**Kick-off: semi-dry electroblotting unit with water-cooled base**

Protein laboratories want to transfer large gels to membranes in under half an hour without a buffer tank. We will build a bench unit in which a wet stack of paper, gel and membrane lies between two flat electrodes, one in the base and one in the lid. Plan on 300 units a year.

**Use**
- Gels up to 155 x 195 mm; stacks 4 to 7 mm thick, pressed evenly. Users may set a 2 kg weight on the middle of the lid.
- Up to 50 V DC and 1.5 A, at no more than 30 W, for half an hour. With 15 °C tap water the plates stay below 50 °C.
- Buffers of pH 3 to 10. Spills must not reach the wiring.

**Safety**
- Opening the unit disconnects both plates from the supply before a finger can reach them. With it open, a 12 mm test finger touches nothing live.
- Closed without a stack, the plates must not touch.
- The cooling water touches no live part.
- Anything left standing up on the open base survives a 50 N sideways knock.

**Connections**
- The laboratory's supply has shrouded 4 mm safety sockets. Leads are 1 m long and survive a 50 N pull.
- Cooling hose is 8 mm bore, 12 mm outside. Flow is 0.5 to 1 L/min from 0.1 bar. Someone will shut the outlet on a 3 bar tap; nothing may burst.

**Size and handling**
- Closed, on the thickest stack: at most 290 deep x 240 wide x 130 mm high, without hoses and leads.
- At most 2.5 kg.
- It opens with wet hands while the base stays on the bench.
- Seals, wiring, leads and hose connections can be renewed with hand tools.

**Money**
- Works cost €450 or less; tooling for the whole product €10,000 or less.

**Design reasoning**

## What the bench asks of it

The gel fixes the electrodes at 160 x 200 mm. The lid must settle on anything from 4 to 7 mm thick, keep its electrical contact there, and go dead when lifted. The load cases are:

- 28 N on the plates: about 8 N of lid plus a 2 kg weight.
- 3 bar in the cooling channel when the outlet is shut.
- 50 N sideways on whatever stands up from the base, and 50 N on a lead.
- 30 W of heat.

## The main choices

| Question | Chosen | Alternative | Why it loses |
|---|---|---|---|
| How the lid closes | Loose lid, guided by two posts | Rear hinge | It closes at an angle and squeezes the wet stack from the back; a 3 mm range of stacks also needs a floating hinge |
| Where the leads enter | Both in the lid | In the base | Lifting the lid would leave the anode or bare pins connected to the supply |
| Lead ends at the unit | Fixed in the lid | Plugs on top | A socket about 20 mm deep and a 34 mm plug body above the lower contacts reach more than 150 mm; the limit is 130 |
| Cooling plate | Acrylic with a milled channel | Aluminium | It cools better, but puts metal between a live anode and the water |
| Housings | Vacuum-formed shells | Injection moulding; milled block | Two large moulds break the €10,000 tooling limit; milling the base would turn most of a 2.6 kg acrylic block into chips |

## Three contacts, so that both plates go dead

If the black lead ran straight to the cathode, that plate would stay connected in the lifted lid. So the circuit crosses the parting line three times: red lead to the left pin and anode, then cathode to the middle pin, a link wire in the base, and the right pin to the black lead.

The pins are 4 mm in diameter and reach 44 mm above the deck. They leave the contacts completely after 16 mm of lift, when the skirt still overlaps the base by 15 mm. In the open lid the contacts lie 21.5 mm behind the ends of insulating noses with a 4.3 mm bore.

A 50 N knock at a pin's tip gives 50 x 40.5 / 6.28 = 322 MPa at its collar. Free-cutting brass yields at about that; drawn phosphor bronze holds about 400 MPa.

## A lid that sinks by its own weight

Each contact has four spring fingers of about 0.5 N. All twelve drag 12 x 0.5 x 0.3 = 1.8 N, so some 6 N of the lid's weight still presses the stack. The fingers grip the pin's full diameter up to a plate gap of 12 mm.

The posts taper from 14 to 11 mm and run in 15.5 mm holes. They enter 3 mm before the pins meet the noses and bring the lid within 2.2 mm. The pins' pointed tips and the noses' 5.6 mm mouths catch 2.6 mm.

The posts also serve for opening. Thumbs push down on them while fingers pull the side grips, so the base stays put. The width limit leaves 25 mm a side beyond the skirt. Round grips with one flat take 12.5 mm; a bow handle with finger room would not fit.

Without a stack, four bars 1.5 mm high hold the plates apart. They are 2.5 mm wide and stand on the rim's 3 mm flat, outside the anode, where the lid's liner comes to rest on them. The 2 mm steel cathode spans the width between them and sags 0.02 x 28 x 161² / 141,000 = 0.10 mm under weight and lid. Its silicone joint gives an estimated 0.06 mm more, which leaves about 1.3 mm. A 1 mm sheet is eight times as flexible and would take more than half the gap.

## Water under a live plate

The channel is 12 x 5 mm, makes eight passes and is 1.36 m long. It is milled from below and closed by a cemented cover. Its 1.5 mm roof is a compromise:

- **Pressure:** at 3 bar, 0.3 x 12² / (2 x 1.5²) = 9.6 MPa, modest for smooth acrylic. But the channel is drawn with sharp corners where roof meets wall, which raise the stress there; they need a radius, and the sum a notch factor, before release.
- **Heat:** 30 x 0.0015 / (0.19 x 0.0163) = 14.5 K across it.

I allow 1 K for the heat-conducting silicone bed, 5 K for the water film, 1 K for the water's own warming, 5 K through the stack and 5 K for the plate's ends, where at least the last 16 mm has no channel below. With 15 °C water that makes about 47 °C.

The inlet nipple narrows to 3 mm and the outlet is 5.5 mm, so most of the pressure is lost before the channel. At 1 L/min the inlet runs at 2.4 m/s and costs about 4 kPa of the 10 available.

Silicone 0.5 mm thick beds the anode, and a 0.5 mm silicone joint surrounds each electrode. This keeps buffer out and lets metal and acrylic grow unequally: 100 mm x 61 x 10⁻⁶ x 30 K = 0.18 mm. O-rings seal the deck under posts and pin sleeves.

## Materials and processes at 300 a year

The cost aim puts platinum on the anode only. Stainless steel would dissolve there, but lasts as a cathode.

| Pieces | Material | Process | What it asks of the shape |
|---|---|---|---|
| Base and lid shells | Acrylic | Vacuum forming, trimming, drilling | 2° draft, rounded edges, no bosses; the base's surface is twice its plan area, so 5 mm sheet thins to about 2.5 mm |
| Channel plate and cover, liner, backing rail, port block, spacer bars | Acrylic | Milling or sawing from sheet | Flat cementing faces, round inside corners |
| Bottom plate | PVC | Milling | One thickness |
| Anode and stud | Titanium grade 2, anode platinised | Laser cutting; turning; stud welding | Stud outside the channel |
| Cathode and tab | Stainless steel 316 | Laser cutting, bending, spot welding | A lap for the welds |
| Posts, sleeves, bushes, noses, nipples | Acetal | Turning | Stock drills |
| Towers, pillars, grips | PVC | Turning | Round forms; a flat milled on the grips |
| Pins, contacts | Phosphor bronze, nickel; gold on contacts | Turning, slitting | Long fingers, lead-ins |
| Seals | Silicone | Poured in place | Open, level joints |
| Cathode tape | Foam | Laser cutting | Flat |

Bought: stainless screws, nuts and washers, O-rings, adhesive feet, crimp sleeves, ring lugs, wire and shrouded 4 mm plugs.

## Built from above, serviced from below

1. Cement the cover under the channel plate, and the port block and pillars under the cover; fit the port O-rings and leak-test this jacket. Cement the backing rail under the deck and lower the jacket through the deck's window and cement its rim down. Cement the spacer bars onto the rim before silicone can foul it.
2. Pour the bed, lay in the anode and fill its joint.
3. Fit deck O-rings, posts, sleeves and pins; connect the wires.
4. Plug in the nipples from outside and lock each with a screw from below. Screw on the bottom plate; stick on the feet.
5. Tape the cathode into the lid, cement the liner and fill the joint.
6. Fit bushes, noses, contacts and leads. Tighten the middle tower and turn the lead towers finger-tight while the sockets sit on the pins, which centres them. Cement the towers' feet to the shell; the cement doesn't stick to the acetal bushes. Tighten the two lead bushes from below to 1 N m, add the grips and plugs.

The lead terminals stay live in the lifted lid, so a bare hand must not open them. It can twist an 18 mm tower with an estimated 2 N m, and a grub screw in the tower's foot would find only 1.6 mm of bush to bite. So the towers stay cemented, and each lead comes out downwards with its bush, once its plug is off. A 14 mm screwdriver fits the two notches in the bush's flange. On that thin flange fingertips manage about 30 N x 0.4 x 14.5 mm = 0.17 N m; if creep takes half the tightening, 0.5 N m still holds.

## Check against the brief

- **Gel 155 x 195 mm:** met. The spacer bars stand 161.5 mm apart, outside the anode; round spacers inside the plates would cost a full-size stack about 6 mm at each corner.
- **Stacks 4 to 7 mm:** met; contact holds to 12 mm.
- **Transfer in under half an hour:** to be tested with full-size gels.
- **Even pressing:** to be tested.
- **2 kg weight; plates apart when empty:** to be tested, as the lid rests on its liner; estimate 1.3 mm left.
- **50 V, 1.5 A, 30 W, below 50 °C:** to be tested; estimate 47 °C.
- **pH 3 to 10 and spills:** to be tested. Acetal and plated bronze on the deck should see splashes only.
- **Both plates disconnected; test finger:** met. A thin rod could still reach a live contact: may that stay so, or must the noses get shutters?
- **Water away from live parts:** met; 1.5 mm of acrylic at the thinnest.
- **50 N knock:** to be tested. The pin sees 322 MPa of about 400, but its plastic seat and the posts must hold too.
- **Supply, hose, 1 m leads:** met, with shrouded 4 mm plugs, 10 mm barbs for the 8 mm hose and 1,000 mm of lead between crimp sleeve and cord grip.
- **50 N lead pull:** to be tested at the crimp and in the plug.
- **0.5 to 1 L/min from 0.1 bar:** to be tested; estimate 0.06 bar at 1 L/min.
- **Shut outlet at 3 bar:** to be tested on the jacket and the hose joints.
- **Size:** met, 260 x 215 x 114 mm on a 7 mm stack.
- **Mass:** met, 2.0 kg.
- **Opening:** to be tested. Held level it takes about 10 N. The grips sit at the rear, so a drooping lid rubs and may need an estimated 60 N; if wet hands can't manage that, the grips must move forward.
- **Hand-tool service: missed for the poured seals**, which must be cut out. Leads, base wiring, O-rings and hose connections come apart. That fingers can't turn a lead bush, even after creep, is to be tested. May the poured seals be renewed at our works instead of in the laboratory?
- **Works cost and tooling:** not costed. Formed shells and a steel cathode serve them, but both totals have to be worked out from quotes, first for the platinised anode and the forming tools.

design.py (build123d, millimetres) builds the pieces and their assembly, and ends with product, the parts list, where each made piece names the folder of its shop programs. Its other words: bodies: what moves as one, the first standing still; joins: how the copies of a body hold; joints: a tree, each at 0 in the pose drawn; after: joints that move first; holds_by: the pair that keeps a setting, or hand, or load; loose: taken away before the rest moves; stops: copies that meet at the end of a range; followers: pushed along until they touch; order: each copy with the way it comes from, and how far; show: about six seconds of the product at work; beside: lies by the product; prop: only held or worked on; in_place: wound, tied or threaded where it sits; limbs: a latch, tab or flap that bends as part of its piece; yearly: how many are made in a year; spec: the ratings, loads, sizes and flows of such a product; turn: leaves its place by turning; harnesses: wires and cables with their ends, holds and runs, cut to length. Part 1 of 2:

FILE: design.py
from math import cos, radians, sin, sqrt, tan

from build123d import *


# Electrodes; the anode's middle is the product's origin
PLATE_W, PLATE_L, PLATE_R = 160, 200, 1
ANODE_T, CATHODE_T, TAPE_T = 1, 2, 1
RECESS_W, RECESS_L, RECESS_R = PLATE_W + 1, PLATE_L + 1, 1.7  # round corners
GAP = 1.5  # between the electrodes when the lid lies on the spacers
SPACER_W, SPACER_L = 2.5, 80  # bars on the rim's flat, outside the anode; buffer runs off between them
SPACERS = [(x, y) for y in (-55, 55) for x in (-82, 82)]

# Formed shells
WALL, DRAFT, SHELL_Y = 2.5, 2, 6
SLOPE = tan(radians(DRAFT))
BASE_W, BASE_L, BASE_H, BASE_R, BASE_EDGE, BASE_Z = 184, 235, 50, 7.5, 3, 2
LID_W, LID_L, LID_H, LID_R, LID_EDGE = 190, 244, 40, 9, 5
LID_Y = 4.5  # more play in front, so that a drooping lid doesn't wedge
DECK_Z = BASE_Z + BASE_H
FOOT_D, FOOT_H, BOTTOM_T, DRAIN_D = 12, 2, 3, 4
REBATE_W, REBATE_L, REBATE_R, BOTTOM_PLAY = BASE_W - 3, BASE_L - 3, 6.5, 0.5
FEET = [(x, SHELL_Y + y) for y in (-100, 100) for x in (-74, 74)]
DRAINS = [(0, y) for _, y in FEET[::2]]

# Channel plate: its rim lies on the deck, its body hangs through a window
RIM_W, RIM_L, RIM_H, RIM_R, RIM_EDGE = 170, 210, 2, 7, 1.5
BODY_W, BODY_L, BODY_R, WINDOW_PLAY = 164, 204, 3.2, 0.3  # its corners are concentric with the recess's
WINDOW_W, WINDOW_L, WINDOW_R = BODY_W + 2 * WINDOW_PLAY, BODY_L + 2 * WINDOW_PLAY, BODY_R + WINDOW_PLAY
# The channel is cut from below; its roof insulates the water from the anode, and bears a tap's 3 bar with 10 MPa
LANE_W, LANE_DEPTH, LANE_PITCH, LANE_END, ROOF_T, SEAL_T = 12, 5, 19, 78, 1.5, 0.5
RECESS_H = ANODE_T + SEAL_T
CHANNEL_PLATE_T = RECESS_H + ROOF_T + LANE_DEPTH
COVER_T, SEAT_H, SEAT_PLAY = 8, 1, 0.1  # seats in the channel's cover locate port block and pillars
FACE_Z = DECK_Z + RIM_H
UNDER_Z = FACE_Z - CHANNEL_PLATE_T - COVER_T
SEAT_Z = UNDER_Z + SEAT_H
PORT_X, PORT_Z = 20, 14
RISER_D = 8
RISERS = [(-PORT_X, LANE_END), (PORT_X, LANE_END)]
# Centre line of the right half of the channel
TURN_Y = LANE_END - LANE_PITCH
PASSES = [(3.5, LANE_END, -LANE_END), (2.5, -LANE_END, TURN_Y), (1.5, TURN_Y, -LANE_END), (0.5, -LANE_END, TURN_Y)]
LANE = [RISERS[1], *[(k * LANE_PITCH, y) for k, *ys in PASSES for y in ys], (0, TURN_Y)]

# Pillars, to which the bottom plate is screwed
PILLAR_D, PILLAR_L = 12, SEAT_Z - FOOT_H - BOTTOM_T
PILLARS = [(x, SHELL_Y + y) for y in (-70, 70) for x in (-70, 70)]
M3, M3_CORE, M3_HOLE, M3_SINK, PILLAR_TAP_L, PILLAR_DRILL_L = 3, 2.5, 3.4, 6.8, 8, 11

# Port block; the nipples, for hose of 8 bore, plug in from outside and swivel in their O-rings
BLOCK_W, BLOCK_L, BLOCK_H, BLOCK_Y = 64, 36, 33, BODY_L / 2  # BLOCK_Y is its rear face
SPIGOT_W, SPIGOT_L, SPIGOT_H, SPIGOT_R = BLOCK_W - 4, BLOCK_L - 4, 2, 5
PORT_D, PORT_L, PASSAGE_L, PORT_DROP = 10, 16.2, 27, SEAT_Z - PORT_Z
STEM_D, STEM_L, NECK_D, NECK_L = 9.9, 14, 7.6, 19
ORING_BORE, ORING_CORD = 7, 1.5  # it lies in the port, and the neck squeezes it 20%
KEEPER_ASIDE, KEEPER_BACK = 6, 7  # a screw lies across each stem's groove
KEEPER_HEAD_H, KEEPER_HOLE_L, KEEPER_TAP_L, KEEPER_DRILL_L = 2, 14, 23.5, 26
KEEPER_XS, KEEPER_Z = (KEEPER_ASIDE - PORT_X, PORT_X - KEEPER_ASIDE), SEAT_Z - BLOCK_H + KEEPER_HEAD_H
SHANK_D, NIPPLE_D, NIPPLE_L, BARB_ROOT_D, BARB_L, BARB_BACK, BARBS = 11, 10, 40.5, 8, 5, 1.2, 3
SHANK_L = NIPPLE_L - BARBS * BARB_L  # its shoulder stops the hose behind the lid's skirt
CRESTS = [NIPPLE_L + BARB_BACK - (i + 1) * BARB_L for i in range(BARBS)]
INLET_BORE, OUTLET_BORE, PORT_HOLE_D = 3, 5.5, 12
THROTTLE_L = 10  # length of the inlet's narrow bore

# The row of posts and pins; pins and contacts follow the 4 mm laboratory plug, but the pins reach through the noses
ROW_Y, POST_XS, PIN_XS = 112.5, (-75, 75), (-30, 0, 30)
POST_D, POST_TOP_D, POST_H, POST_EDGE, POST_HOLE_D, POST_MOUTH_D = 14, 11, 44, 1, 15.5, 17
M4, M4_CORE, M4_HOLE, POST_TAP_L, POST_DRILL_L = 4, 3.3, 4.3, 11, 15
RAIL_W, RAIL_L, RAIL_T, RAIL_R, RAIL_Y = 168, 15, 8, 2, 110.5
RAIL_Z = DECK_Z - WALL - RAIL_T
PIN_D, PIN_H, PIN_TIP_R, PIN_TIP_D = 4, 44, 4, 0.4  # the bullet tip finds its nose within the posts' play
PIN_TIP_L = sqrt(PIN_TIP_R ** 2 - (PIN_TIP_R - (PIN_D - PIN_TIP_D) / 2) ** 2)
PIN_COLLAR_D, PIN_COLLAR_H, PIN_TAIL_L, PIN_THREAD_L = 6.4, 1.5, 25, 12
PIN_SLOT_W, PIN_SLOT_H = 1, 1.2  # a screwdriver holds the pin against its nuts
SLEEVE_D, SLEEVE_BORE, SLEEVE_H = 8.2, 6.5, 24
SLEEVE_FOOT_D, SLEEVE_STEP_DS, SLEEVE_STEP_H = 11, (9.6, 9), 1.5
SLEEVE_FLOOR, PIN_HOLE_D = 3.5, 4.1
ORING_SEAT_D, ORING_SEAT_H = 7.5, 1.2  # O-rings 4 x 1.5 seal sleeves and posts to the deck
PIN_L = PIN_H - SLEEVE_FLOOR
STUD_AT, STUD_D, STUD_HOLE_D, STUD_THREAD_L = (-60, 94), 6, 6.5, 7
STUD_Z = UNDER_Z - 1  # its shoulder stands clear of the acrylic
STUD_L = FACE_Z - ANODE_T - STUD_Z
EDGE = 0.5

# Lid, with heights as it lies on the spacers
LINER_T = CATHODE_T + TAPE_T
LINER_Z = FACE_Z + GAP
LID_TOP_Z = LINER_Z + LINER_T + WALL
LID_Z = LID_TOP_Z - LID_H
LINER_INSET, LINER_CHAMFER = 4.8, 2
GRIP_D, GRIP_L, GRIP_FLAT, GRIP_Y, GRIP_Z = 14, 25, 5.5, 102, 28
GRIP_X = LID_W / 2 - (GRIP_Z - LID_Z) * SLOPE + GRIP_FLAT / cos(radians(DRAFT))

# Sockets: the tower screws onto the bush and shuts in nose and contact
FLANGE_D, FLANGE_H, BUSH_BORE, MOUTH_D, MOUTH_H = 14.5, 1.5, 8.8, 10, 2.5
BUSH_D, BUSH_PITCH, BUSH_L, BUSH_THREAD_L = 12, 0.75, 30, 26  # M12 x 0.75
BUSH_FLAT, BUSH_PLAY = 5.3, 0.2  # each bush centres on its pin until its tower is fixed; the middle one is keyed in the liner
NOTCH_W, NOTCH_H = 2.7, 1  # a 14 mm screwdriver turns the lead bushes from below
BUSH_LIP_Z, BUSH_LIP_H, BUSH_LIP_D = 23, 1.5, 6.1
NOSE_D, NOSE_BORE, NOSE_MOUTH_D, LEAD_IN = 6, 4.3, 5.6, 60
NOSE_L = BUSH_LIP_Z - 3  # set back, so that the posts are in their holes before a pin meets it
CUP_D, CUP_BORE, CUP_H, CUP_FLOOR = 8.7, 5.8, 17.5, 1.2  # the nose ends in a cup
CONTACT_D, CONTACT_BORE, CONTACT_L, CONTACT_DEPTH = 5, 4.2, 16, 17
CONTACT_HEAD_H, CONTACT_AF, CONTACT_H, RELIEF_D, RELIEF_W = 2.5, 7, 6, 3.1, 1.1
SOLDER_D, SOLDER_L = 1.6, 3.5
LAND_D, LAND_H, LAND_MOUTH_D, SLIT_W, SLIT_L = 3.7, 2, 4.5, 1, 15
TOWER_D, TOWER_H, TOWER_EDGE, LEAD_D, LEAD_HOLE_D = 18, 47.5, 3, 3.8, 4.2
TOWER_BORE, TOWER_TAP_L, END_PLAY, STOP_ROOM_D, STOP_ROOM_H = 11.3, 26, 0.5, 7, 45.5
STOP_AF, STOP_BORE, STOP_L = 5.5, 3.3, 3.5  # a sleeve crimped on the lead's jacket passes a pull to the tower
NOSE_Z = LINER_Z + BUSH_LIP_Z
CONTACT_Z = NOSE_Z + CUP_H
TERMINAL_Z = CONTACT_Z + CONTACT_HEAD_H
STOP_Z = LID_TOP_Z + STOP_ROOM_H - STOP_L
LEAD_TOWER_DEPTH = TERMINAL_Z + END_PLAY - LID_TOP_Z
CLOSED_TOWER_DEPTH = CONTACT_Z + CONTACT_H + END_PLAY - LID_TOP_Z
# Tab from the cathode's back, up a slot in the middle bush, to the middle contact
TAB_T, TAB_W, TAB_R, TAB_LEG_Y, TAB_FOOT_Y, EYE_D, EYE_HOLE_D = 0.5, 3, 0.5, 4.6, 48, 8, 4.2
TAB_Z = LINER_Z + CATHODE_T
TAB_H = TERMINAL_Z - TAB_Z
TAB_SLOT_W, TAB_SLOT_Y, TAB_ROOM_W, TAB_ROOM_H = 5, 3.8, 5, 1.2

# The lid stands on its rear wall; a hand turns it level above the posts and lowers it by LIFT
STAND_Y, LIFT, SWING = 213, 50, 90 + DRAFT
HEEL = Vector(0, LID_Y + LID_L / 2, LID_Z)
STANDING = Pos(0, STAND_Y, 0) * Rot(-SWING, 0, 0) * Pos(-HEEL)
CHORD = HEEL + Vector(0, -STAND_Y, LIFT)
PIVOT = Vector(0, STAND_Y, 0) + CHORD / 2 + Vector(1, 0, 0).cross(CHORD) / (2 * tan(radians(SWING / 2)))

# Bought parts
WASHER_T, WAVE_T, WAVE_H, NUT_H, THIN_NUT_H, LUG_T = 0.8, 0.5, 0.6, 3.2, 2, 0.8
PLUG_D, PLUG_L, PLUG_SHROUD_L, PLUG_BOOT_L = 11, 34, 20, 20
PLUGS = [(95, 330), (110, 330)]  # where the leads enter them
LEAD_L, AMPS = 1000, 1.5
PLUG_PIN_D, PLUG_PIN_L, PLUG_TIP_L, PLUG_WAIST_D = 3.9, 19, 1.5, 3.1
CAGE_D, CAGE_T, CAGE_COLLAR_L, CAGE_PLAY = PLUG_PIN_D, 0.3, 1.5, 0.3
LEAVES, LEAF_L, LEAF_CREST_D, LEAF_TAIL_L, LEAF_TAIL_D, LEAF_SLIT_W = 4, 8, 4.3, 0.5, 4.2, 0.3
CAGE_L = LEAF_TAIL_L + LEAF_L + CAGE_COLLAR_L
CAGE_Z = PLUG_L + PLUG_PIN_L - PLUG_TIP_L - CAGE_L

# The supply's 4 mm safety socket lies in line with the red plug
JACK_L, JACK_DEPTH, JACK_PLAY, JACK_GAP = 24, 20.5, 0.1, 5
JACK_MOUTH_D, JACK_MOUTH_L, JACK_TUBE_D = 4.4, 3, 5.2
PLUG_TRAVEL = JACK_GAP + PLUG_SHROUD_L
JACK_AT = (PLUGS[1][0], PLUGS[1][1] - PLUG_L - PLUG_TRAVEL, PLUG_D / 2)

UP = (Align.CENTER, Align.CENTER, Align.MIN)
DOWN = (Align.CENTER, Align.CENTER, Align.MAX)
FLIP = (180, 0, 0)


def rim(part, z, d):
    """The round edge of diameter d at height z."""
    return [e for e in part.edges().filter_by(GeomType.CIRCLE)
            if abs(e.arc_center.Z - z) < 0.01 and abs(2 * e.radius - d) < 0.01]


def track(path, width):
    """A round-ended band along the path and its mirror image."""
    with BuildSketch() as band:
        for a, b in zip(path, path[1:]):
            with Locations((Vector(a) + Vector(b)) / 2):
                SlotCenterToCenter((Vector(b) - Vector(a)).length, width, rotation=90 * (a[0] == b[0]))
        mirror(about=Plane.YZ)
    return band.sketch


def drafted(width, length, height, corner, edge, inset=0):
    """A shell's outer body, or with inset = WALL the room inside it."""
    with BuildPart() as body:
        with BuildSketch():
            RectangleRounded(width - 2 * inset, length - 2 * inset, corner - inset)
        extrude(amount=height - inset, taper=DRAFT)
        fillet(body.edges().group_by(Axis.Z)[-1], edge - inset)
    return body.part


def make_base_shell():
    with BuildPart() as shell:
        with Locations((0, SHELL_Y)):
            add(drafted(BASE_W, BASE_L, BASE_H, BASE_R, BASE_EDGE))
            add(drafted(BASE_W, BASE_L, BASE_H, BASE_R, BASE_EDGE, WALL), mode=Mode.SUBTRACT)
        with BuildSketch(Plane.XY.offset(BASE_H)):
            RectangleRounded(WINDOW_W, WINDOW_L, WINDOW_R)
            with Locations([(x, ROW_Y) for x in POST_XS + PIN_XS]):
                Circle(M4_HOLE / 2)
        extrude(amount=-WALL, mode=Mode.SUBTRACT)
        with BuildSketch():
            with Locations((0, SHELL_Y)):
                RectangleRounded(REBATE_W, REBATE_L, REBATE_R)
        extrude(amount=BOTTOM_T, mode=Mode.SUBTRACT)
        with BuildSketch(Plane.XZ):
            with Locations([(x, PORT_Z - BASE_Z) for x, _ in RISERS]):
                Circle(PORT_HOLE_D / 2)
        extrude(amount=-BASE_L, mode=Mode.SUBTRACT)
    return shell.part


def make_bottom_plate():
    with BuildPart() as plate:
        with BuildSketch():
            with Locations((0, SHELL_Y)):
                RectangleRounded(REBATE_W - 2 * BOTTOM_PLAY, REBATE_L - 2 * BOTTOM_PLAY, REBATE_R)
            with Locations(DRAINS):
                Circle(DRAIN_D / 2, mode=Mode.SUBTRACT)
        extrude(amount=BOTTOM_T)
        with Locations([Location((x, y, 0), FLIP) for x, y in PILLARS]):
            CounterSinkHole(M3_HOLE / 2, M3_SINK / 2, counter_sink_angle=90)
    return plate.part


def make_backing_rail():
    """Cemented under the deck, it takes side loads on posts and pins."""
    with BuildPart() as rail:
        with BuildSketch():
            with Locations((0, RAIL_Y)):
                RectangleRounded(RAIL_W, RAIL_L, RAIL_R)
        extrude(amount=-RAIL_T)
        for xs, d in ((POST_XS, M4_HOLE), (PIN_XS, PIN_HOLE_D)):
            with Locations([(x, ROW_Y) for x in xs]):
                Hole(d / 2)
    return rail.part


def make_channel_plate():
    with BuildPart() as plate:
        with BuildSketch():
            RectangleRounded(RIM_W, RIM_L, RIM_R)
        extrude(amount=-RIM_H)
        fillet(plate.edges().group_by(Axis.Z)[-1], RIM_EDGE)
        with BuildSketch():
            RectangleRounded(BODY_W, BODY_L, BODY_R)
        extrude(amount=-CHANNEL_PLATE_T)
        with BuildSketch():
            RectangleRounded(RECESS_W, RECESS_L, RECESS_R)
        extrude(amount=-RECESS_H, mode=Mode.SUBTRACT)
        with BuildSketch(Plane.XY.offset(-CHANNEL_PLATE_T)):
            add(track(LANE, LANE_W))
        extrude(amount=LANE_DEPTH, mode=Mode.SUBTRACT)
        with Locations(STUD_AT):
            Hole(STUD_HOLE_D / 2)
    return plate.part


def cover_seats():
    with BuildSketch() as seats:
        with Locations((0, BLOCK_Y - BLOCK_L / 2)):
            RectangleRounded(SPIGOT_W + 2 * SEAT_PLAY, SPIGOT_L + 2 * SEAT_PLAY, SPIGOT_R)
        with Locations(PILLARS):
            Circle(PILLAR_D / 2 + SEAT_PLAY)
    return seats.sketch


def make_channel_cover():
    """Cemented to the channel plate's border and to every rib."""
    with BuildPart() as cover:
        with BuildSketch():
            RectangleRounded(BODY_W, BODY_L, BODY_R)
        extrude(amount=COVER_T)
        extrude(cover_seats(), SEAT_H, mode=Mode.SUBTRACT)
        with Locations(RISERS):
            Hole(RISER_D / 2)
        with Locations(STUD_AT):
            Hole(STUD_HOLE_D / 2)
    return cover.part


def make_pillar():
    with BuildPart() as pillar:
        Cylinder(PILLAR_D / 2, PILLAR_L, align=UP)
        chamfer(pillar.edges().filter_by(GeomType.CIRCLE), EDGE)
        Cylinder(M3 / 2, PILLAR_TAP_L, align=UP, mode=Mode.SUBTRACT)
        Cylinder(M3_CORE / 2, PILLAR_DRILL_L, align=UP, mode=Mode.SUBTRACT)
    return pillar.part


def make_seal():
    """Two-part, heat-conducting silicone on primer: it beds the whole anode, and glass beads in it set its thickness."""
    with BuildPart() as seal:
        with BuildSketch():
            RectangleRounded(RECESS_W, RECESS_L, RECESS_R)
            with Locations(STUD_AT):
                Circle(STUD_D / 2, mode=Mode.SUBTRACT)
        extrude(amount=SEAL_T)
    return seal.part


def make_edge_seal(depth):
    """Silicone on primer in the joint round an electrode: no buffer gets behind the plate."""
    with BuildPart() as seal:
        with BuildSketch():
            RectangleRounded(RECESS_W, RECESS_L, RECESS_R)
            RectangleRounded(PLATE_W, PLATE_L, PLATE_R, mode=Mode.SUBTRACT)
        extrude(amount=depth)
    return seal.part


def make_anode_seal():
    return make_edge_seal(ANODE_T)


def make_cathode_seal():
    return make_edge_seal(CATHODE_T)


def make_port_block():
    with BuildPart() as block:
        with BuildSketch():
            with Locations((0, -BLOCK_L / 2)):
                RectangleRounded(SPIGOT_W, SPIGOT_L, SPIGOT_R)
        extrude(amount=-SPIGOT_H)
        with Locations((0, -BLOCK_L / 2, -BLOCK_H)):
            Box(BLOCK_W, BLOCK_L, BLOCK_H - SPIGOT_H, align=UP)
        with Locations([(x, y - BLOCK_Y) for x, y in RISERS]):
            Hole(RISER_D / 2, PORT_DROP)
        with Locations([Location((x, 0, -PORT_DROP), (-90, 0, 0)) for x, _ in RISERS]):
            CounterBoreHole(RISER_D / 2, PORT_D / 2, PORT_L, PASSAGE_L)
        with Locations([Location((x, -KEEPER_BACK, -BLOCK_H), FLIP) for x in KEEPER_XS]):
            CounterBoreHole(M4_HOLE / 2, RISER_D / 2, KEEPER_HEAD_H, KEEPER_HOLE_L)
            CounterBoreHole(M4_CORE / 2, M4 / 2, KEEPER_TAP_L, KEEPER_DRILL_L)
    return block.part


def make_nipple(bore):
    with BuildPart() as nipple:
        Cylinder(STEM_D / 2, STEM_L, align=DOWN)
        chamfer(rim(nipple, -STEM_L, STEM_D), EDGE / 2)
        with Locations((0, 0, -KEEPER_BACK)):
            Cylinder(STEM_D / 2, M4, mode=Mode.SUBTRACT)
        Cylinder(NECK_D / 2, NECK_L, align=DOWN)
        chamfer(rim(nipple, -NECK_L, NECK_D), EDGE)
        Cylinder(SHANK_D / 2, SHANK_L, align=UP)
        Cylinder(NIPPLE_D / 2, CRESTS[-1], align=UP)
        with Locations([(0, 0, z) for z in CRESTS]):
            Cone(NIPPLE_D / 2, BARB_ROOT_D / 2, BARB_L - BARB_BACK, align=UP)
            Cone(BARB_ROOT_D / 2, NIPPLE_D / 2, BARB_BACK, align=DOWN)
        Hole(bore / 2)
        with Locations((0, 0, -NECK_L)):
            Cylinder(OUTLET_BORE / 2, NECK_L + NIPPLE_L - THROTTLE_L, align=UP, mode=Mode.SUBTRACT)
    return nipple.part


def make_inlet_nipple():
    return make_nipple(INLET_BORE)


def make_outlet_nipple():
    return make_nipple(OUTLET_BORE)


def make_anode():
    with BuildPart() as anode:
        with BuildSketch():
            RectangleRounded(PLATE_W, PLATE_L, PLATE_R)
        extrude(amount=ANODE_T)
    return anode.part


def make_anode_stud():
    with BuildPart() as stud:
        Cylinder(STUD_D / 2, STUD_L, align=DOWN)
        Cylinder(M4 / 2, STUD_L + STUD_THREAD_L, align=DOWN)
        chamfer(rim(stud, -STUD_L - STUD_THREAD_L, M4), EDGE)
    return stud.part


def make_spacer():
    with BuildPart() as spacer:
        Box(SPACER_W, SPACER_L, GAP, align=UP)
    return spacer.part


def make_guide_post():
    with BuildPart() as post:
        Cone(POST_D / 2, POST_TOP_D / 2, POST_H, align=UP)
        chamfer(rim(post, POST_H, POST_TOP_D), POST_EDGE)
        Cylinder(ORING_SEAT_D / 2, ORING_SEAT_H, align=UP, mode=Mode.SUBTRACT)
        Cylinder(M4 / 2, POST_TAP_L, align=UP, mode=Mode.SUBTRACT)
        Cylinder(M4_CORE / 2, POST_DRILL_L, align=UP, mode=Mode.SUBTRACT)
    return post.part


def make_pin():
    with BuildPart() as pin:
        with BuildSketch(Plane.XZ):
            with BuildLine():
                side = Polyline((PIN_TIP_D / 2, PIN_L), (0, PIN_L), (0, 0), (PIN_D / 2, 0), (PIN_D / 2, PIN_L - PIN_TIP_L))
                RadiusArc(side @ 0, side @ 1, PIN_TIP_R)
            make_face()
        revolve(axis=Axis.Z)
        Cylinder(PIN_COLLAR_D / 2, PIN_COLLAR_H, align=UP)
        Cylinder(M4 / 2, PIN_TAIL_L, align=DOWN)
        chamfer(rim(pin, -PIN_TAIL_L, M4), EDGE)
        with Locations((0, 0, -PIN_TAIL_L)):
            Box(PIN_COLLAR_D, PIN_SLOT_W, PIN_SLOT_H, align=UP, mode=Mode.SUBTRACT)
    return pin.part


def make_sleeve():
    with BuildPart() as sleeve:
        Cylinder(SLEEVE_D / 2, SLEEVE_H, align=UP)
        Cylinder(SLEEVE_FOOT_D / 2, SLEEVE_STEP_H, align=UP)
        with Locations((0, 0, SLEEVE_STEP_H)):
            Cone(SLEEVE_STEP_DS[0] / 2, SLEEVE_STEP_DS[1] / 2, SLEEVE_STEP_H, align=UP)
        with Locations((0, 0, SLEEVE_H)):
            CounterBoreHole(PIN_HOLE_D / 2, SLEEVE_BORE / 2, SLEEVE_H - SLEEVE_FLOOR)
        Cylinder(ORING_SEAT_D / 2, ORING_SEAT_H, align=UP, mode=Mode.SUBTRACT)
        chamfer(rim(sleeve, SLEEVE_H, SLEEVE_BORE), EDGE)
    return sleeve.part


def row_holes():
    """The lid's holes for the posts and the bushes."""
    with BuildSketch() as holes:
        for xs, d in ((POST_XS, POST_HOLE_D), (PIN_XS, BUSH_D + 2 * BUSH_PLAY)):
            with Locations([(x, ROW_Y) for x in xs]):
                Circle(d / 2)
    return holes.sketch


def keyed_hole():
    with BuildSketch() as hole:
        Circle(BUSH_D / 2 + BUSH_PLAY)
        split(bisect_by=Plane.XZ.offset(-BUSH_FLAT - BUSH_PLAY))
        fillet(vertices().group_by(Axis.Y)[-1], RECESS_R)
    return hole.sketch


def make_lid_shell():
    with BuildPart() as shell:
        with Locations((0, LID_Y)):
            add(drafted(LID_W, LID_L, LID_H, LID_R, LID_EDGE))
            add(drafted(LID_W, LID_L, LID_H, LID_R, LID_EDGE, WALL), mode=Mode.SUBTRACT)
        with BuildSketch(Plane.XY.offset(LID_H)):
            add(row_holes())
        extrude(amount=-WALL, mode=Mode.SUBTRACT)
    return shell.part


def make_lid_liner():
    """A frame flush with the cathode, which covers its edges and its tab."""
    with BuildPart() as liner:
        with BuildSketch():
            with Locations((0, LID_Y)):
                RectangleRounded(LID_W - 2 * LINER_INSET, LID_L - 2 * LINER_INSET, LID_R - WALL)
        extrude(amount=LINER_T)
        chamfer(liner.edges().group_by(Axis.Z)[-1], LINER_CHAMFER)
        with BuildSketch():
            RectangleRounded(RECESS_W, RECESS_L, RECESS_R)
            with Locations((0, ROW_Y)):
                add(keyed_hole())
            with Locations([(x, ROW_Y) for x in PIN_XS[::2]]):
                Circle(BUSH_D / 2 + BUSH_PLAY)
        extrude(amount=LINER_T, mode=Mode.SUBTRACT)
        with Locations([Location((x, ROW_Y, 0), FLIP) for x in POST_XS]):
            CounterSinkHole(POST_HOLE_D / 2, POST_MOUTH_D / 2, counter_sink_angle=90)
        with Locations((0, ROW_Y / 2, LINER_T)):
            Box(TAB_ROOM_W, ROW_Y, TAB_ROOM_H, align=DOWN, mode=Mode.SUBTRACT)
    return liner.part


def make_cathode():
    with BuildPart() as cathode:
        with BuildSketch():
            RectangleRounded(PLATE_W, PLATE_L, PLATE_R)
        extrude(amount=CATHODE_T)
    return cathode.part


def make_cathode_tape():
    """Double-sided closed-cell tape: it lets steel and acrylic grow unequally."""
    with BuildPart() as tape:
        with BuildSketch():
            Rectangle(PLATE_W, PLATE_L)
            with Locations((0, ROW_Y)):
                Rectangle(TAB_ROOM_W, 2 * TAB_FOOT_Y + TAB_ROOM_W, mode=Mode.SUBTRACT)
            fillet(vertices(), PLATE_R)
        extrude(amount=TAPE_T)
    return tape.part


def make_cathode_tab():
    with BuildPart() as tab:
        with BuildSketch(Plane.YZ):
            with BuildLine():
                leg, top = -TAB_LEG_Y - TAB_T / 2, TAB_H + TAB_T / 2
                FilletPolyline((-TAB_FOOT_Y, TAB_T / 2), (leg, TAB_T / 2), (leg, top), (0, top), radius=TAB_R + TAB_T / 2)
            trace(line_width=TAB_T)
        extrude(amount=TAB_W / 2, both=True)
        with Locations((0, 0, TAB_H)):
            Cylinder(EYE_D / 2, TAB_T, align=UP)
            Hole(EYE_HOLE_D / 2)
    return tab.part


def make_bush():
    with BuildPart() as bush:
        Cylinder(FLANGE_D / 2, FLANGE_H, align=DOWN)
        Cylinder(BUSH_D / 2, BUSH_L, align=UP)
        chamfer(rim(bush, -FLANGE_H, FLANGE_D) + rim(bush, BUSH_L, BUSH_D), EDGE)
        with Locations((0, 0, BUSH_L)):
            CounterBoreHole(BUSH_LIP_D / 2, BUSH_BORE / 2, BUSH_L - BUSH_LIP_Z)
        with Locations((0, 0, -FLANGE_H)):
            Cylinder(BUSH_BORE / 2, FLANGE_H + BUSH_LIP_Z - BUSH_LIP_H, align=UP, mode=Mode.SUBTRACT)
            Cone(MOUTH_D / 2, BUSH_BORE / 2, MOUTH_H, align=UP, mode=Mode.SUBTRACT)
            Box(FLANGE_D, NOTCH_W, NOTCH_H, align=UP, mode=Mode.SUBTRACT)
    return bush.part


def make_slotted_bush():
    with BuildPart() as bush:
        add(make_bush())
        with Locations((0, BUSH_FLAT)):
            Box(BUSH_D, BUSH_D, BUSH_L, align=(Align.CENTER, Align.MIN, Align.MIN), mode=Mode.SUBTRACT)
        with BuildSketch(Plane.XZ.offset(TAB_SLOT_Y)):
            with Locations((0, BUSH_L + EDGE)):
                SlotOverall(2 * BUSH_L, TAB_SLOT_W, rotation=90)
        extrude(amount=BUSH_D, mode=Mode.SUBTRACT)
    return bush.part


def make_nose():
    """It keeps fingers from the contact, and enters the pin's sleeve."""
    with BuildPart() as nose:
        Cylinder(NOSE_D / 2, NOSE_L, align=DOWN)
        Cylinder(CUP_D / 2, CUP_H, align=UP)
        with Locations((0, 0, CUP_H)):
            CounterBoreHole(NOSE_BORE / 2, CUP_BORE / 2, CUP_H - CUP_FLOOR)
        with Locations(Location((0, 0, -NOSE_L), FLIP)):
            CounterSinkHole(NOSE_BORE / 2, NOSE_MOUTH_D / 2, counter_sink_angle=LEAD_IN)
    return nose.part


def make_contact():
    """Spring fingers under a closed head, whose stud takes the cathode's tab, or a lead in its solder cup."""
    with BuildPart() as contact:
        Cylinder(CUP_D / 2, CONTACT_HEAD_H, align=UP)
        Box(CONTACT_AF, 2 * CUP_D, CONTACT_HEAD_H, align=UP, mode=Mode.INTERSECT)
        Cylinder(CONTACT_D / 2, CONTACT_L, align=DOWN)
        Cylinder(RELIEF_D / 2, CONTACT_H, align=UP)
        with Locations((0, 0, CONTACT_H)):
            Cylinder(M4 / 2, CONTACT_H - CONTACT_HEAD_H - RELIEF_W, align=DOWN)
            Hole(SOLDER_D / 2, SOLDER_L)
        chamfer(rim(contact, CONTACT_H, M4), EDGE)
        with Locations((0, 0, LAND_H - CONTACT_L)):
            Cylinder(CONTACT_BORE / 2, SLIT_L - LAND_H, align=UP, mode=Mode.SUBTRACT)
        with Locations(Location((0, 0, -CONTACT_L), FLIP)):
            CounterSinkHole(LAND_D / 2, LAND_MOUTH_D / 2, CONTACT_DEPTH, LEAD_IN)
            Box(SLIT_W, CUP_D, SLIT_L, align=DOWN, mode=Mode.SUBTRACT)
            Box(CUP_D, SLIT_W, SLIT_L, align=DOWN, mode=Mode.SUBTRACT)
    return contact.part


def make_tower(depth):
    with BuildPart() as tower:
        Cylinder(TOWER_D / 2, TOWER_H, align=UP)
        fillet(rim(tower, TOWER_H, TOWER_D), TOWER_EDGE)
        Cylinder(TOWER_BORE / 2, depth, align=UP, mode=Mode.SUBTRACT)
        Cylinder(BUSH_D / 2, TOWER_TAP_L, align=UP, mode=Mode.SUBTRACT)
    return tower.part


def make_closed_tower():
    return make_tower(CLOSED_TOWER_DEPTH)


def make_lead_tower():
    with BuildPart() as tower:
        add(make_tower(LEAD_TOWER_DEPTH))
        Cylinder(STOP_ROOM_D / 2, STOP_ROOM_H, align=UP, mode=Mode.SUBTRACT)
        Hole(LEAD_HOLE_D / 2)
        chamfer(rim(tower, TOWER_H, LEAD_HOLE_D), EDGE)
    return tower.part


def make_side_grip():
    with BuildPart() as grip:
        Cylinder(GRIP_D / 2, GRIP_L, align=UP)
        chamfer(grip.edges().filter_by(GeomType.CIRCLE), EDGE)
        split(bisect_by=Plane.YZ.offset(-GRIP_FLAT))
    return grip.part


def make_screw(d, length, head_d, head_h, key):
    """ISO 7380."""
    with BuildPart() as screw:
        Cylinder(head_d / 2, head_h, align=UP)
        fillet(rim(screw, head_h, head_d), 0.8 * head_h)
        Cylinder(d / 2, length, align=DOWN)
        with BuildSketch(Plane.XY.offset(head_h)):
            RegularPolygon(key / 2, 6, major_radius=False)
        extrude(amount=-0.6 * head_h, mode=Mode.SUBTRACT)
    return screw.part


def make_sunk_screw():
    """ISO 10642 M3 x 10."""
    with BuildPart() as screw:
        Cone(M3 / 2, 6.7 / 2, 1.85, align=DOWN)
        Cylinder(M3 / 2, 10, align=DOWN)
        with BuildSketch():
            RegularPolygon(1, 6, major_radius=False)
        extrude(amount=-1.2, mode=Mode.SUBTRACT)
    return screw.part


def make_hexagon(flats, bore, height):
    """A nut, or a sleeve as crimped."""
    with BuildPart() as hexagon:
        with BuildSketch():
            RegularPolygon(flats / 2, 6, major_radius=False)
        extrude(amount=height)
        Hole(bore / 2)
    return hexagon.part


def make_washer(thickness):
    """ISO 7089 or DIN 137, M4."""
    with BuildPart() as washer:
        Cylinder(9 / 2, thickness, align=UP)
        Hole(4.3 / 2)
    return washer.part


def make_o_ring(bore):
    with BuildPart() as ring:
        Torus((bore + ORING_CORD) / 2, ORING_CORD / 2)
    return ring.part


def make_foot():
    with BuildPart() as foot:
        Cone(FOOT_D / 2 - 1, FOOT_D / 2, FOOT_H, align=DOWN)
    return foot.part


def make_plug():
    """Shrouded 4 mm plug for the supply, with a screw terminal and a cord grip."""
    with BuildPart() as plug:
        Cylinder(PLUG_D / 2, PLUG_L, align=UP)
        fillet(rim(plug, 0, PLUG_D), 2.5)
        Cylinder(LEAD_D / 2, PLUG_BOOT_L, align=UP, mode=Mode.SUBTRACT)
        with Locations((0, 0, PLUG_L)):
            Cylinder(SLEEVE_D / 2, PLUG_SHROUD_L, align=UP)
            Cylinder(SLEEVE_BORE / 2, PLUG_SHROUD_L, align=UP, mode=Mode.SUBTRACT)
            Cylinder(PLUG_PIN_D / 2, PLUG_PIN_L, align=UP)
        chamfer(rim(plug, PLUG_L + PLUG_PIN_L, PLUG_PIN_D), EDGE)
        with BuildSketch(Plane.XY.offset(CAGE_Z - CAGE_PLAY)):
            Circle(PIN_D / 2)
            Circle(PLUG_WAIST_D / 2, mode=Mode.SUBTRACT)
        extrude(amount=CAGE_L + CAGE_PLAY, mode=Mode.SUBTRACT)
    return plug.part


def make_plug_spring():
    """The cage on the pin's waist: leaves flare back from a collar behind the tip, and the socket's bore presses them in."""
    root = CAGE_L - CAGE_COLLAR_L
    side = [(LEAF_TAIL_D / 2, 0), (LEAF_CREST_D / 2, LEAF_TAIL_L), (CAGE_D / 2, root), (CAGE_D / 2, CAGE_L)]
    with BuildPart() as cage:
        with BuildSketch(Plane.XZ):
            Polygon(*side, *[(r - CAGE_T, z) for r, z in reversed(side)], align=None)
        revolve(axis=Axis.Z)
        with PolarLocations(CAGE_D / 2, LEAVES):
            Box(CAGE_D / 2, LEAF_SLIT_W, root, align=UP, mode=Mode.SUBTRACT)
    return cage.part


def make_supply_socket():
    """The insulating barrel of a 4 mm safety socket, whose ring slot takes the plug's shroud."""
    with BuildPart() as socket:
        Cylinder(PLUG_D / 2, JACK_L, align=DOWN)
        with BuildSketch():
            Circle(SLEEVE_D / 2 + JACK_PLAY)
            Circle(SLEEVE_BORE / 2 - JACK_PLAY, mode=Mode.SUBTRACT)
        extrude(amount=-JACK_DEPTH, mode=Mode.SUBTRACT)
        chamfer(rim(socket, 0, SLEEVE_D + 2 * JACK_PLAY), EDGE)
        with Locations(Location((0, 0, -JACK_L), FLIP)):
            CounterBoreHole(JACK_MOUTH_D / 2, JACK_TUBE_D / 2, JACK_L - JACK_MOUTH_L)
    return socket.part


def make_supply_contact():
    """The safety socket's rigid tube, of 4 mm bore."""
    with BuildPart() as tube:
        Cylinder(JACK_TUBE_D / 2, JACK_L - JACK_MOUTH_L, align=DOWN)
        CounterSinkHole(PIN_D / 2, JACK_MOUTH_D / 2, JACK_DEPTH - JACK_MOUTH_L, LEAD_IN)
    return tube.part


def on_lid(x, y, z):
    """Where a point of the closed lid lies while the lid stands."""
    return list((STANDING * Pos(x, y, z)).position)

# A pin's first nut only loads its wave washer; the second jams the ring lug against it, metal on metal
POST_SEATS, PIN_SEATS = ([(x, ROW_Y, RAIL_Z - WASHER_T) for x in xs] for xs in (POST_XS, PIN_XS))
STUD_SEAT = (*STUD_AT, STUD_Z - WASHER_T)
LUGS = [(x, y, z - WAVE_H - NUT_H) for x, y, z in PIN_SEATS] + [STUD_SEAT]
WAVES = [*PIN_SEATS, (*STUD_AT, STUD_SEAT[2] - LUG_T)]
NUTS = [(x, y, z - drop) for drop in (WAVE_H, WAVE_H + NUT_H + LUG_T) for x, y, z in PIN_SEATS]
NUTS += [(*STUD_AT, STUD_SEAT[2] - LUG_T - WAVE_T)]
LID_UP = list(STANDING.z_axis.direction)

if __name__ == "__main__":
    spacer, post, pin, sleeve, foot = make_spacer(), make_guide_post(), make_pin(), make_sleeve(), make_foot()
    bush, nose, contact, grip, plug = make_bush(), make_nose(), make_contact(), make_side_grip(), make_plug()
    tower, pillar, o_ring, deck_ring = make_lead_tower(), make_pillar(), make_o_ring(ORING_BORE), make_o_ring(PIN_D)
    screw, sunk_screw, nut = make_screw(M4, 20, 7.6, 2.2, 2.5), make_sunk_screw(), make_hexagon(7, M4, NUT_H)
    washer, wave, stop = make_washer(WASHER_T), make_washer(WAVE_T), make_hexagon(STOP_AF, STOP_BORE, STOP_L)
    cage = make_plug_spring()
    assembly = Compound(children=[
        Location((0, 0, BASE_Z)) * make_base_shell(),  # Base shell-1
        Location((0, 0, FOOT_H)) * make_bottom_plate(),  # Bottom plate-1
        *[Location((x, y, FOOT_H), FLIP) * sunk_screw for x, y in PILLARS],  # Bottom screw
        *[Location((x, y, FOOT_H + BOTTOM_T)) * pillar for x, y in PILLARS],  # Pillar
        *[Location((x, y, FOOT_H)) * foot for x, y in FEET],  # Foot
        Location((0, 0, FACE_Z)) * make_channel_plate(),  # Channel plate-1
        Location((0, 0, UNDER_Z)) * make_channel_cover(),  # Channel cover-1
        Location((0, 0, DECK_Z - WALL)) * make_backing_rail(),  # Backing rail-1
        Location((0, 0, FACE_Z - RECESS_H)) * make_seal(),  # Seal-1
        Location((0, 0, FACE_Z - ANODE_T)) * make_anode(),  # Anode-1
        Location((0, 0, FACE_Z - ANODE_T)) * make_anode_seal(),  # Anode seal-1
        Location((*STUD_AT, FACE_Z - ANODE_T)) * make_anode_stud(),  # Anode stud-1
        *[Location((x, y, FACE_Z)) * spacer for x, y in SPACERS],  # Spacer
        Location((0, BLOCK_Y, SEAT_Z)) * make_port_block(),  # Port block-1
        *[Location((x, BLOCK_Y - PORT_L + ORING_CORD / 2, PORT_Z), (-90, 0, 0)) * o_ring for x, _ in RISERS],  # O-ring
        Location((-PORT_X, BLOCK_Y, PORT_Z), (-90, 0, 0)) * make_inlet_nipple(),  # Inlet nipple-1
        Location((PORT_X, BLOCK_Y, PORT_Z), (-90, 0, 0)) * make_outlet_nipple(),  # Outlet nipple-1
        *[Location((x, BLOCK_Y - KEEPER_BACK, KEEPER_Z), FLIP) * screw for x in KEEPER_XS],  # Nipple screw
        *[Location((x, ROW_Y, DECK_Z + ORING_SEAT_H / 2)) * deck_ring for x in POST_XS + PIN_XS],  # Deck O-ring
        *[Location((x, ROW_Y, DECK_Z)) * post for x in POST_XS],  # Guide post
        *[Location(seat, FLIP) * screw for seat in POST_SEATS],  # Post screw
        Location((PIN_XS[0], ROW_Y, DECK_Z)) * sleeve,  # Red sleeve-1
        *[Location((x, ROW_Y, DECK_Z)) * sleeve for x in PIN_XS[1:]],  # Black sleeve
        *[Location((x, ROW_Y, DECK_Z + SLEEVE_FLOOR)) * pin for x in PIN_XS],  # Pin
        *[Location(seat) * washer for seat in [*PIN_SEATS, STUD_SEAT, *POST_SEATS]],  # Washer
        *[Location((x, y, z - WAVE_T)) * wave for x, y, z in WAVES],  # Wave washer
        *[Location((x, y, z - NUT_H)) * nut for x, y, z in NUTS],  # Nut
        STANDING * Location((0, 0, LID_Z)) * make_lid_shell(),  # Lid shell-1
        STANDING * Location((0, 0, LINER_Z)) * make_lid_liner(),  # Lid liner-1
        STANDING * Location((0, 0, LINER_Z)) * make_cathode(),  # Cathode-1
        STANDING * Location((0, 0, LINER_Z)) * make_cathode_seal(),  # Cathode seal-1
        STANDING * Location((0, 0, TAB_Z)) * make_cathode_tape(),  # Cathode tape-1
        STANDING * Location((0, ROW_Y, TAB_Z)) * make_cathode_tab(),  # Cathode tab-1
        STANDING * Location((0, ROW_Y, TERMINAL_Z + TAB_T)) * wave,  # Tab washer-1
        STANDING * Location((0, ROW_Y, TERMINAL_Z + TAB_T + WAVE_T)) * make_hexagon(7, M4, THIN_NUT_H),  # Tab nut-1
        STANDING * Location((PIN_XS[0], ROW_Y, LINER_Z)) * bush,  # Red bush-1
        STANDING * Location((PIN_XS[1], ROW_Y, LINER_Z)) * make_slotted_bush(),  # Slotted bush-1
        STANDING * Location((PIN_XS[2], ROW_Y, LINER_Z)) * bush,  # Black bush-1
        STANDING * Location((PIN_XS[0], ROW_Y, NOSE_Z)) * nose,  # Red nose-1
        *[STANDING * Location((x, ROW_Y, NOSE_Z)) * nose for x in PIN_XS[1:]],  # Black nose
        *[STANDING * Location((x, ROW_Y, CONTACT_Z)) * contact for x in PIN_XS],  # Contact
        *[STANDING * Location((x, ROW_Y, STOP_Z)) * stop for x in PIN_XS[::2]],  # Lead stop
        *[STANDING * Location((x, ROW_Y, LID_TOP_Z)) * tower for x in PIN_XS[::2]],  # Lead tower
        STANDING * Location((0, ROW_Y, LID_TOP_Z)) * make_closed_tower(),  # Closed tower-1
        STANDING * Location((GRIP_X, GRIP_Y, GRIP_Z), (0, -DRAFT, 0)) * grip,  # Side grip-1
        STANDING * Location((-GRIP_X, GRIP_Y, GRIP_Z), (0, DRAFT, 180)) * grip,  # Side grip-2
        Location((*PLUGS[0], PLUG_D / 2), (90, 0, 0)) * plug,  # Black plug-1
        Location((*PLUGS[1], PLUG_D / 2), (90, 0, 0)) * plug,  # Red plug-1
        Location((*PLUGS[0], PLUG_D / 2), (90, 0, 0)) * Pos(0, 0, CAGE_Z) * cage,  # Black plug spring-1
        Location((*PLUGS[1], PLUG_D / 2), (90, 0, 0)) * Pos(0, 0, CAGE_Z) * cage,  # Red plug spring-1
        Location(JACK_AT, (-90, 0, 0)) * make_supply_socket(),  # Supply socket-1
        Location(JACK_AT, (-90, 0, 0)) * Pos(0, 0, -JACK_MOUTH_L) * make_supply_contact(),  # Supply contact-1
    ])


def copies(name, count, first=1):
    return [f"{name}-{i}" for i in range(first, first + count)]


def made(folder, material, finish, **more):
    return {"folder": folder, "material": material, "finish": finish, **more}


def thread(male, d, pitch, z0, z1):
    return [{"male": male, "d": d, "pitch": pitch, "from": [0, 0, z0], "to": [0, 0, z1]}]


def put(names, way, travel):
    return {"put": names, "from": way, "travel": travel}


def finger(name, socket, a, b):
    """The spring finger of a contact in the quadrant (a, b); the pin spreads it."""
    root, middle = SLIT_L - CONTACT_L - 0.1, (CONTACT_D + CONTACT_BORE) / 6
    xs, ys = sorted((0, a * CONTACT_D)), sorted((0, b * CONTACT_D))
    return {"name": name, "of": f"Contact-{socket}", "box": [[xs[0], ys[0], -CONTACT_L - 1], [xs[1], ys[1], root]],
            "at": on_lid(PIN_XS[socket - 1] + a * middle, ROW_Y + b * middle, CONTACT_Z + root),
            "axis": list(Vector(b, -a, 0).normalized().rotate(Axis.X, -SWING)), "range": [0, 1]}


def lug(i, on, way):
    return {"on": on, "by": "ring M4", "at": list(LUGS[i]), "out": [way, 0, 0], "row": [0, 0, -1]}


def lead(colour, net, socket, stop, plug_at, centre, radius):
    """From a contact, through its tower and a coil on the bench, to the plug for the supply."""
    x, (px, py), (cx, cy, cz) = PIN_XS[socket - 1], plug_at, centre
    coil = [[cx - radius * cos(radians(a)), cy + radius * sin(radians(a)), cz + a / 70] for a in range(0, 541, 45)]
    return {"name": f"{colour} lead", "after": f"Lead stop-{stop}",
            "ends": {"lid": {"on": f"Contact-{socket}", "by": "solder", "at": on_lid(x, ROW_Y, TERMINAL_Z + 1), "out": LID_UP},
                     "plug": {"on": f"{colour} plug-1", "by": "screw", "at": [px, py - PLUG_BOOT_L, PLUG_D / 2], "out": BEHIND}},
            "holds": {"grip": {"by": f"Lead stop-{stop}", "at": on_lid(x, ROW_Y, STOP_Z + STOP_L / 2), "along": LID_UP},
                      "boot": {"by": f"{colour} plug-1", "at": [px, py - 5, PLUG_D / 2], "along": BEHIND}},
            "runs": [["lid", 4, "grip", LEAD_L, *coil, "boot", 13, "plug"]],
            "cables": [{"kind": f"1x1.0 {colour.lower()} silicone cable", "d": LEAD_D, "from": "lid", "to": "plug",
                        "cores": [[net, "1", "1", colour.lower(), AMPS]]}]}


def socket_steps(i):
    """The steps that bring a bush with its nose up through the lid."""
    inside = [put(["Contact-2"], LID_UP, 20)] if i == 1 else []
    return [{"group": f"socket {i + 1}", "steps": [{"put": [BUSHES[i]]}, put([NOSES[i]], LID_UP, 35), *inside]},
            put([f"@socket {i + 1}"], LID_DOWN, 90)]


ABOVE, BELOW, BEHIND, LID_DOWN = [0, 0, 1], [0, 0, -1], [0, 1, 0], [-v for v in LID_UP]
SLEEVES = ["Red sleeve-1", *copies("Black sleeve", 2)]
BUSHES = ["Red bush-1", "Slotted bush-1", "Black bush-1"]
NOSES = ["Red nose-1", *copies("Black nose", 2)]
TOWERS = ["Lead tower-1", "Closed tower-1", "Lead tower-2"]
CONTACT_PAIRS = [[f"Contact-{i}", f"Pin-{i}"] for i in (1, 2, 3)]
SUPPLY, PLUG_PAIR = ["Supply socket-1", "Supply contact-1"], ["Red plug spring-1", "Supply contact-1"]
FINGERS = [(f"finger {i}{k}", i, a, b) for i in (1, 2, 3) for k, a, b in zip("abcd", (1, -1, -1, 1), (1, 1, -1, -1))]
LID = ["Lid shell-1", "Lid liner-1", "Cathode-1", "Cathode seal-1", "Cathode tape-1", "Cathode tab-1", "Tab washer-1",
       "Tab nut-1", *BUSHES, *NOSES, *TOWERS, *copies("Contact", 3), *copies("Lead stop", 2), *copies("Side grip", 2)]
BUSH_THREAD = thread(True, BUSH_D, BUSH_PITCH, BUSH_L - BUSH_THREAD_L, BUSH_L)
TOWER_THREAD = thread(False, BUSH_D, BUSH_PITCH, 0, TOWER_TAP_L)
PLUG_SPRING = {"finish": "nickel", "material": "beryllium copper", "flexible": True}

product = {
    "name": "Semi-dry electroblotter with water-cooled base",
    "yearly": 300,
    "pieces": {
        "Base shell": made("base_shell", "acrylic", "white plastic"),
        "Bottom plate": made("bottom_plate", "PVC", "white plastic"),
        "Pillar": made("pillar", "PVC", "white plastic"),
        "Channel plate": made("channel_plate", "acrylic", "white plastic"),
        "Channel cover": made("channel_cover", "acrylic", "white plastic"),
        "Backing rail": made("backing_rail", "acrylic", "white plastic"),
        "Seal": made("seal", "silicone", "white rubber"),
        "Anode": made("anode", "titanium grade 2", "grey platinised titanium"),
        "Anode seal": made("anode_seal", "silicone", "white rubber"),
        "Anode stud": made("anode_stud", "titanium grade 2", "titanium"),
        "Spacer": made("spacer", "acrylic", "black plastic"),
        "Port block": made("port_block", "acrylic", "white plastic"),
        "Inlet nipple": made("inlet_nipple", "acetal (POM)", "#b02a22 plastic"),
        "Outlet nipple": made("outlet_nipple", "acetal (POM)", "#b02a22 plastic"),
        "Guide post": made("guide_post", "acetal (POM)", "#b02a22 plastic"),
        "Red sleeve": made("sleeve", "acetal (POM)", "#b02a22 plastic"),
        "Black sleeve": made("sleeve", "acetal (POM)", "black plastic"),
        "Pin": made("pin", "phosphor bronze", "nickel"),  # a knock would bend brass of this length
        "Lid shell": made("lid_shell", "acrylic", "white plastic"),
        "Lid liner": made("lid_liner", "acrylic", "white plastic"),
        "Cathode": made("cathode", "stainless steel 316", "polished stainless steel"),
        "Cathode seal": made("cathode_seal", "silicone", "white rubber"),
        "Cathode tape": made("cathode_tape", "foam", "grey foam"),
        "Cathode tab": made("cathode_tab", "stainless steel 316", "stainless steel"),
        "Red bush": made("bush", "acetal (POM)", "#b02a22 plastic", threads=BUSH_THREAD),
        "Black bush": made("bush", "acetal (POM)", "black plastic", threads=BUSH_THREAD),
        "Slotted bush": made("slotted_bush", "acetal (POM)", "black plastic", threads=BUSH_THREAD),
        "Red nose": made("nose", "acetal (POM)", "#b02a22 plastic"),
        "Black nose": made("nose", "acetal (POM)", "black plastic"),
        "Contact": made("contact", "phosphor bronze", "gold"),
        "Lead tower": made("lead_tower", "PVC", "white plastic", threads=TOWER_THREAD),
        "Closed tower": made("closed_tower", "PVC", "white plastic", threads=TOWER_THREAD),
        "Side grip": made("side_grip", "PVC", "#b02a22 plastic"),
        "Post screw": {"bought": "ISO7380 M4x20", "finish": "stainless steel"},
        "Nipple screw": {"bought": "ISO7380 M4x20", "finish": "stainless steel"},
        "Bottom screw": {"bought": "ISO10642 M3x10", "finish": "stainless steel"},
        "Tab nut": {"bought": "ISO4035 M4", "finish": "stainless steel"},
        "Tab washer": {"bought": "DIN137 M4", "finish": "stainless steel"},
        "Wave washer": {"bought": "DIN137 M4", "finish": "stainless steel"},
        "Nut": {"bought": "ISO4032 M4", "finish": "stainless steel"},
        "Washer": {"bought": "ISO7089 M4", "finish": "stainless steel"},
        "O-ring": {"bought": "ORING 7x1.5", "material": "rubber EPDM"},
        "Deck O-ring": {"bought": "ORING 4x1.5", "material": "rubber EPDM"},
        "Lead stop": {"bought": "crimp stop sleeve for 4 mm cable", "finish": "copper", "material": "copper", "grams": 0.5},
        "Foot": {"bought": "FOOT 12x2"},
        # The plugs have plated brass pins in their nylon bodies
        "Red plug": {"bought": "shrouded 4 mm banana plug, red", "finish": "#b02a22 plastic", "material": "PA6", "grams": 8},
        "Black plug": {"bought": "shrouded 4 mm banana plug, black", "finish": "black plastic", "material": "PA6", "grams": 8},
        "Red plug spring": {"bought": "shrouded 4 mm banana plug, red", **PLUG_SPRING},
        "Black plug spring": {"bought": "shrouded 4 mm banana plug, black", **PLUG_SPRING},
        "Supply socket": {"bought": "4 mm safety socket", "finish": "#b02a22 plastic", "material": "PA6", "prop": True},
        "Supply contact": {"bought": "4 mm safety socket", "finish": "nickel", "material": "brass C360", "prop": True},
    },
    "bodies": {"base": ["Base shell-1"], "lid": LID, "red plug": ["Red plug-1", "Red plug spring-1"]},
    "beside": SUPPLY,
    # Glue is cement on acrylic and PVC, the seals' own cure, and the adhesive of tape and feet
    "joins": [
        ["Channel plate-1", "Base shell-1", "glue"], ["Channel cover-1", "Channel plate-1", "glue"],
        ["Port block-1", "Channel cover-1", "glue"], ["Backing rail-1", "Base shell-1", "glue"],
        ["Seal-1", "Channel plate-1", "glue"], ["Anode-1", "Seal-1", "glue"],
        ["Anode seal-1", "Channel plate-1", "glue"], ["Anode seal-1", "Anode-1", "glue"],
        ["Cathode seal-1", "Lid liner-1", "glue"], ["Cathode seal-1", "Cathode-1", "glue"],
        ["Anode stud-1", "Anode-1", "weld"],  # stud weld
        ["Cathode tab-1", "Cathode-1", "weld"],  # spot welds
        ["Cathode-1", "Cathode tape-1", "glue"], ["Cathode tape-1", "Lid shell-1", "glue"], ["Lid liner-1", "Lid shell-1", "glue"],
        *[[name, "Channel plate-1", "glue"] for name in copies("Spacer", 4)],
        *[[name, "Channel cover-1", "glue"] for name in copies("Pillar", 4)],
        *[[name, "Lid shell-1", "glue"] for name in TOWERS],
        *[[name, "Bottom plate-1", "glue"] for name in copies("Foot", 4)],
        *[[name, "Lid shell-1", "glue"] for name in copies("Side grip", 2)],
    ],
    # The lid has no hinge: the turn is the hand's path; it sinks by its weight, and all four spacers stop it
    "joints": [{"name": "lid", "type": "turn-slide", "on": "base", "moves": "lid", "at": list(PIVOT), "axis": ABOVE,
                "about": [1, 0, 0], "range": {"turn": [0, SWING], "slide": [-LIFT, 0]}, "after": {"lid.turn": SWING}, "loose": True,
                "holds_by": "hand"},
               {"name": "plug", "type": "slide", "on": "base", "moves": "red plug", "at": list(JACK_AT), "axis": [0, -1, 0],
                "range": [0, PLUG_TRAVEL], "loose": True, "holds_by": PLUG_PAIR}],
    "limbs": [finger(*each) for each in FINGERS],
    "followers": [{"joint": name, "between": [name, f"Pin-{i}"], "toward": -1} for name, i, _, _ in FINGERS],
    "stops": [{"joint": "lid.slide", "at": -LIFT, "between": ["Lid liner-1", "Spacer-1"]},
              {"joint": "plug", "at": PLUG_TRAVEL, "between": ["Red plug-1", "Supply socket-1"]}],
    # Red lead, pin 1, anode, wet stack, cathode, tab, pin 2, link, pin 3, black lead: lifting the lid isolates both plates
    "harnesses": [
        {"name": "Anode wire", "after": "Nut-1", "ends": {"pin": lug(0, "Pin-1", -1), "stud": lug(3, "Anode stud-1", -1)},
         "runs": [["pin", 65, [-66, ROW_Y, 34], [-80, 103, 34], "stud"]],
         "wires": [["PLUS", "pin.1", "stud.1", "AWG20 red silicone", AMPS]]},
        {"name": "Link wire", "after": "Nut-1", "ends": {"middle": lug(1, "Pin-2", 1), "right": lug(2, "Pin-3", -1)},
         "runs": [["middle", 8, "right"]], "wires": [["MINUS", "middle.1", "right.1", "AWG20 black silicone", AMPS]]},
        lead("Red", "PLUS", 1, 1, PLUGS[1], (40, 485, 3), 70),
        lead("Black", "MINUS", 3, 2, PLUGS[0], (65, 500, 14), 65),
    ],
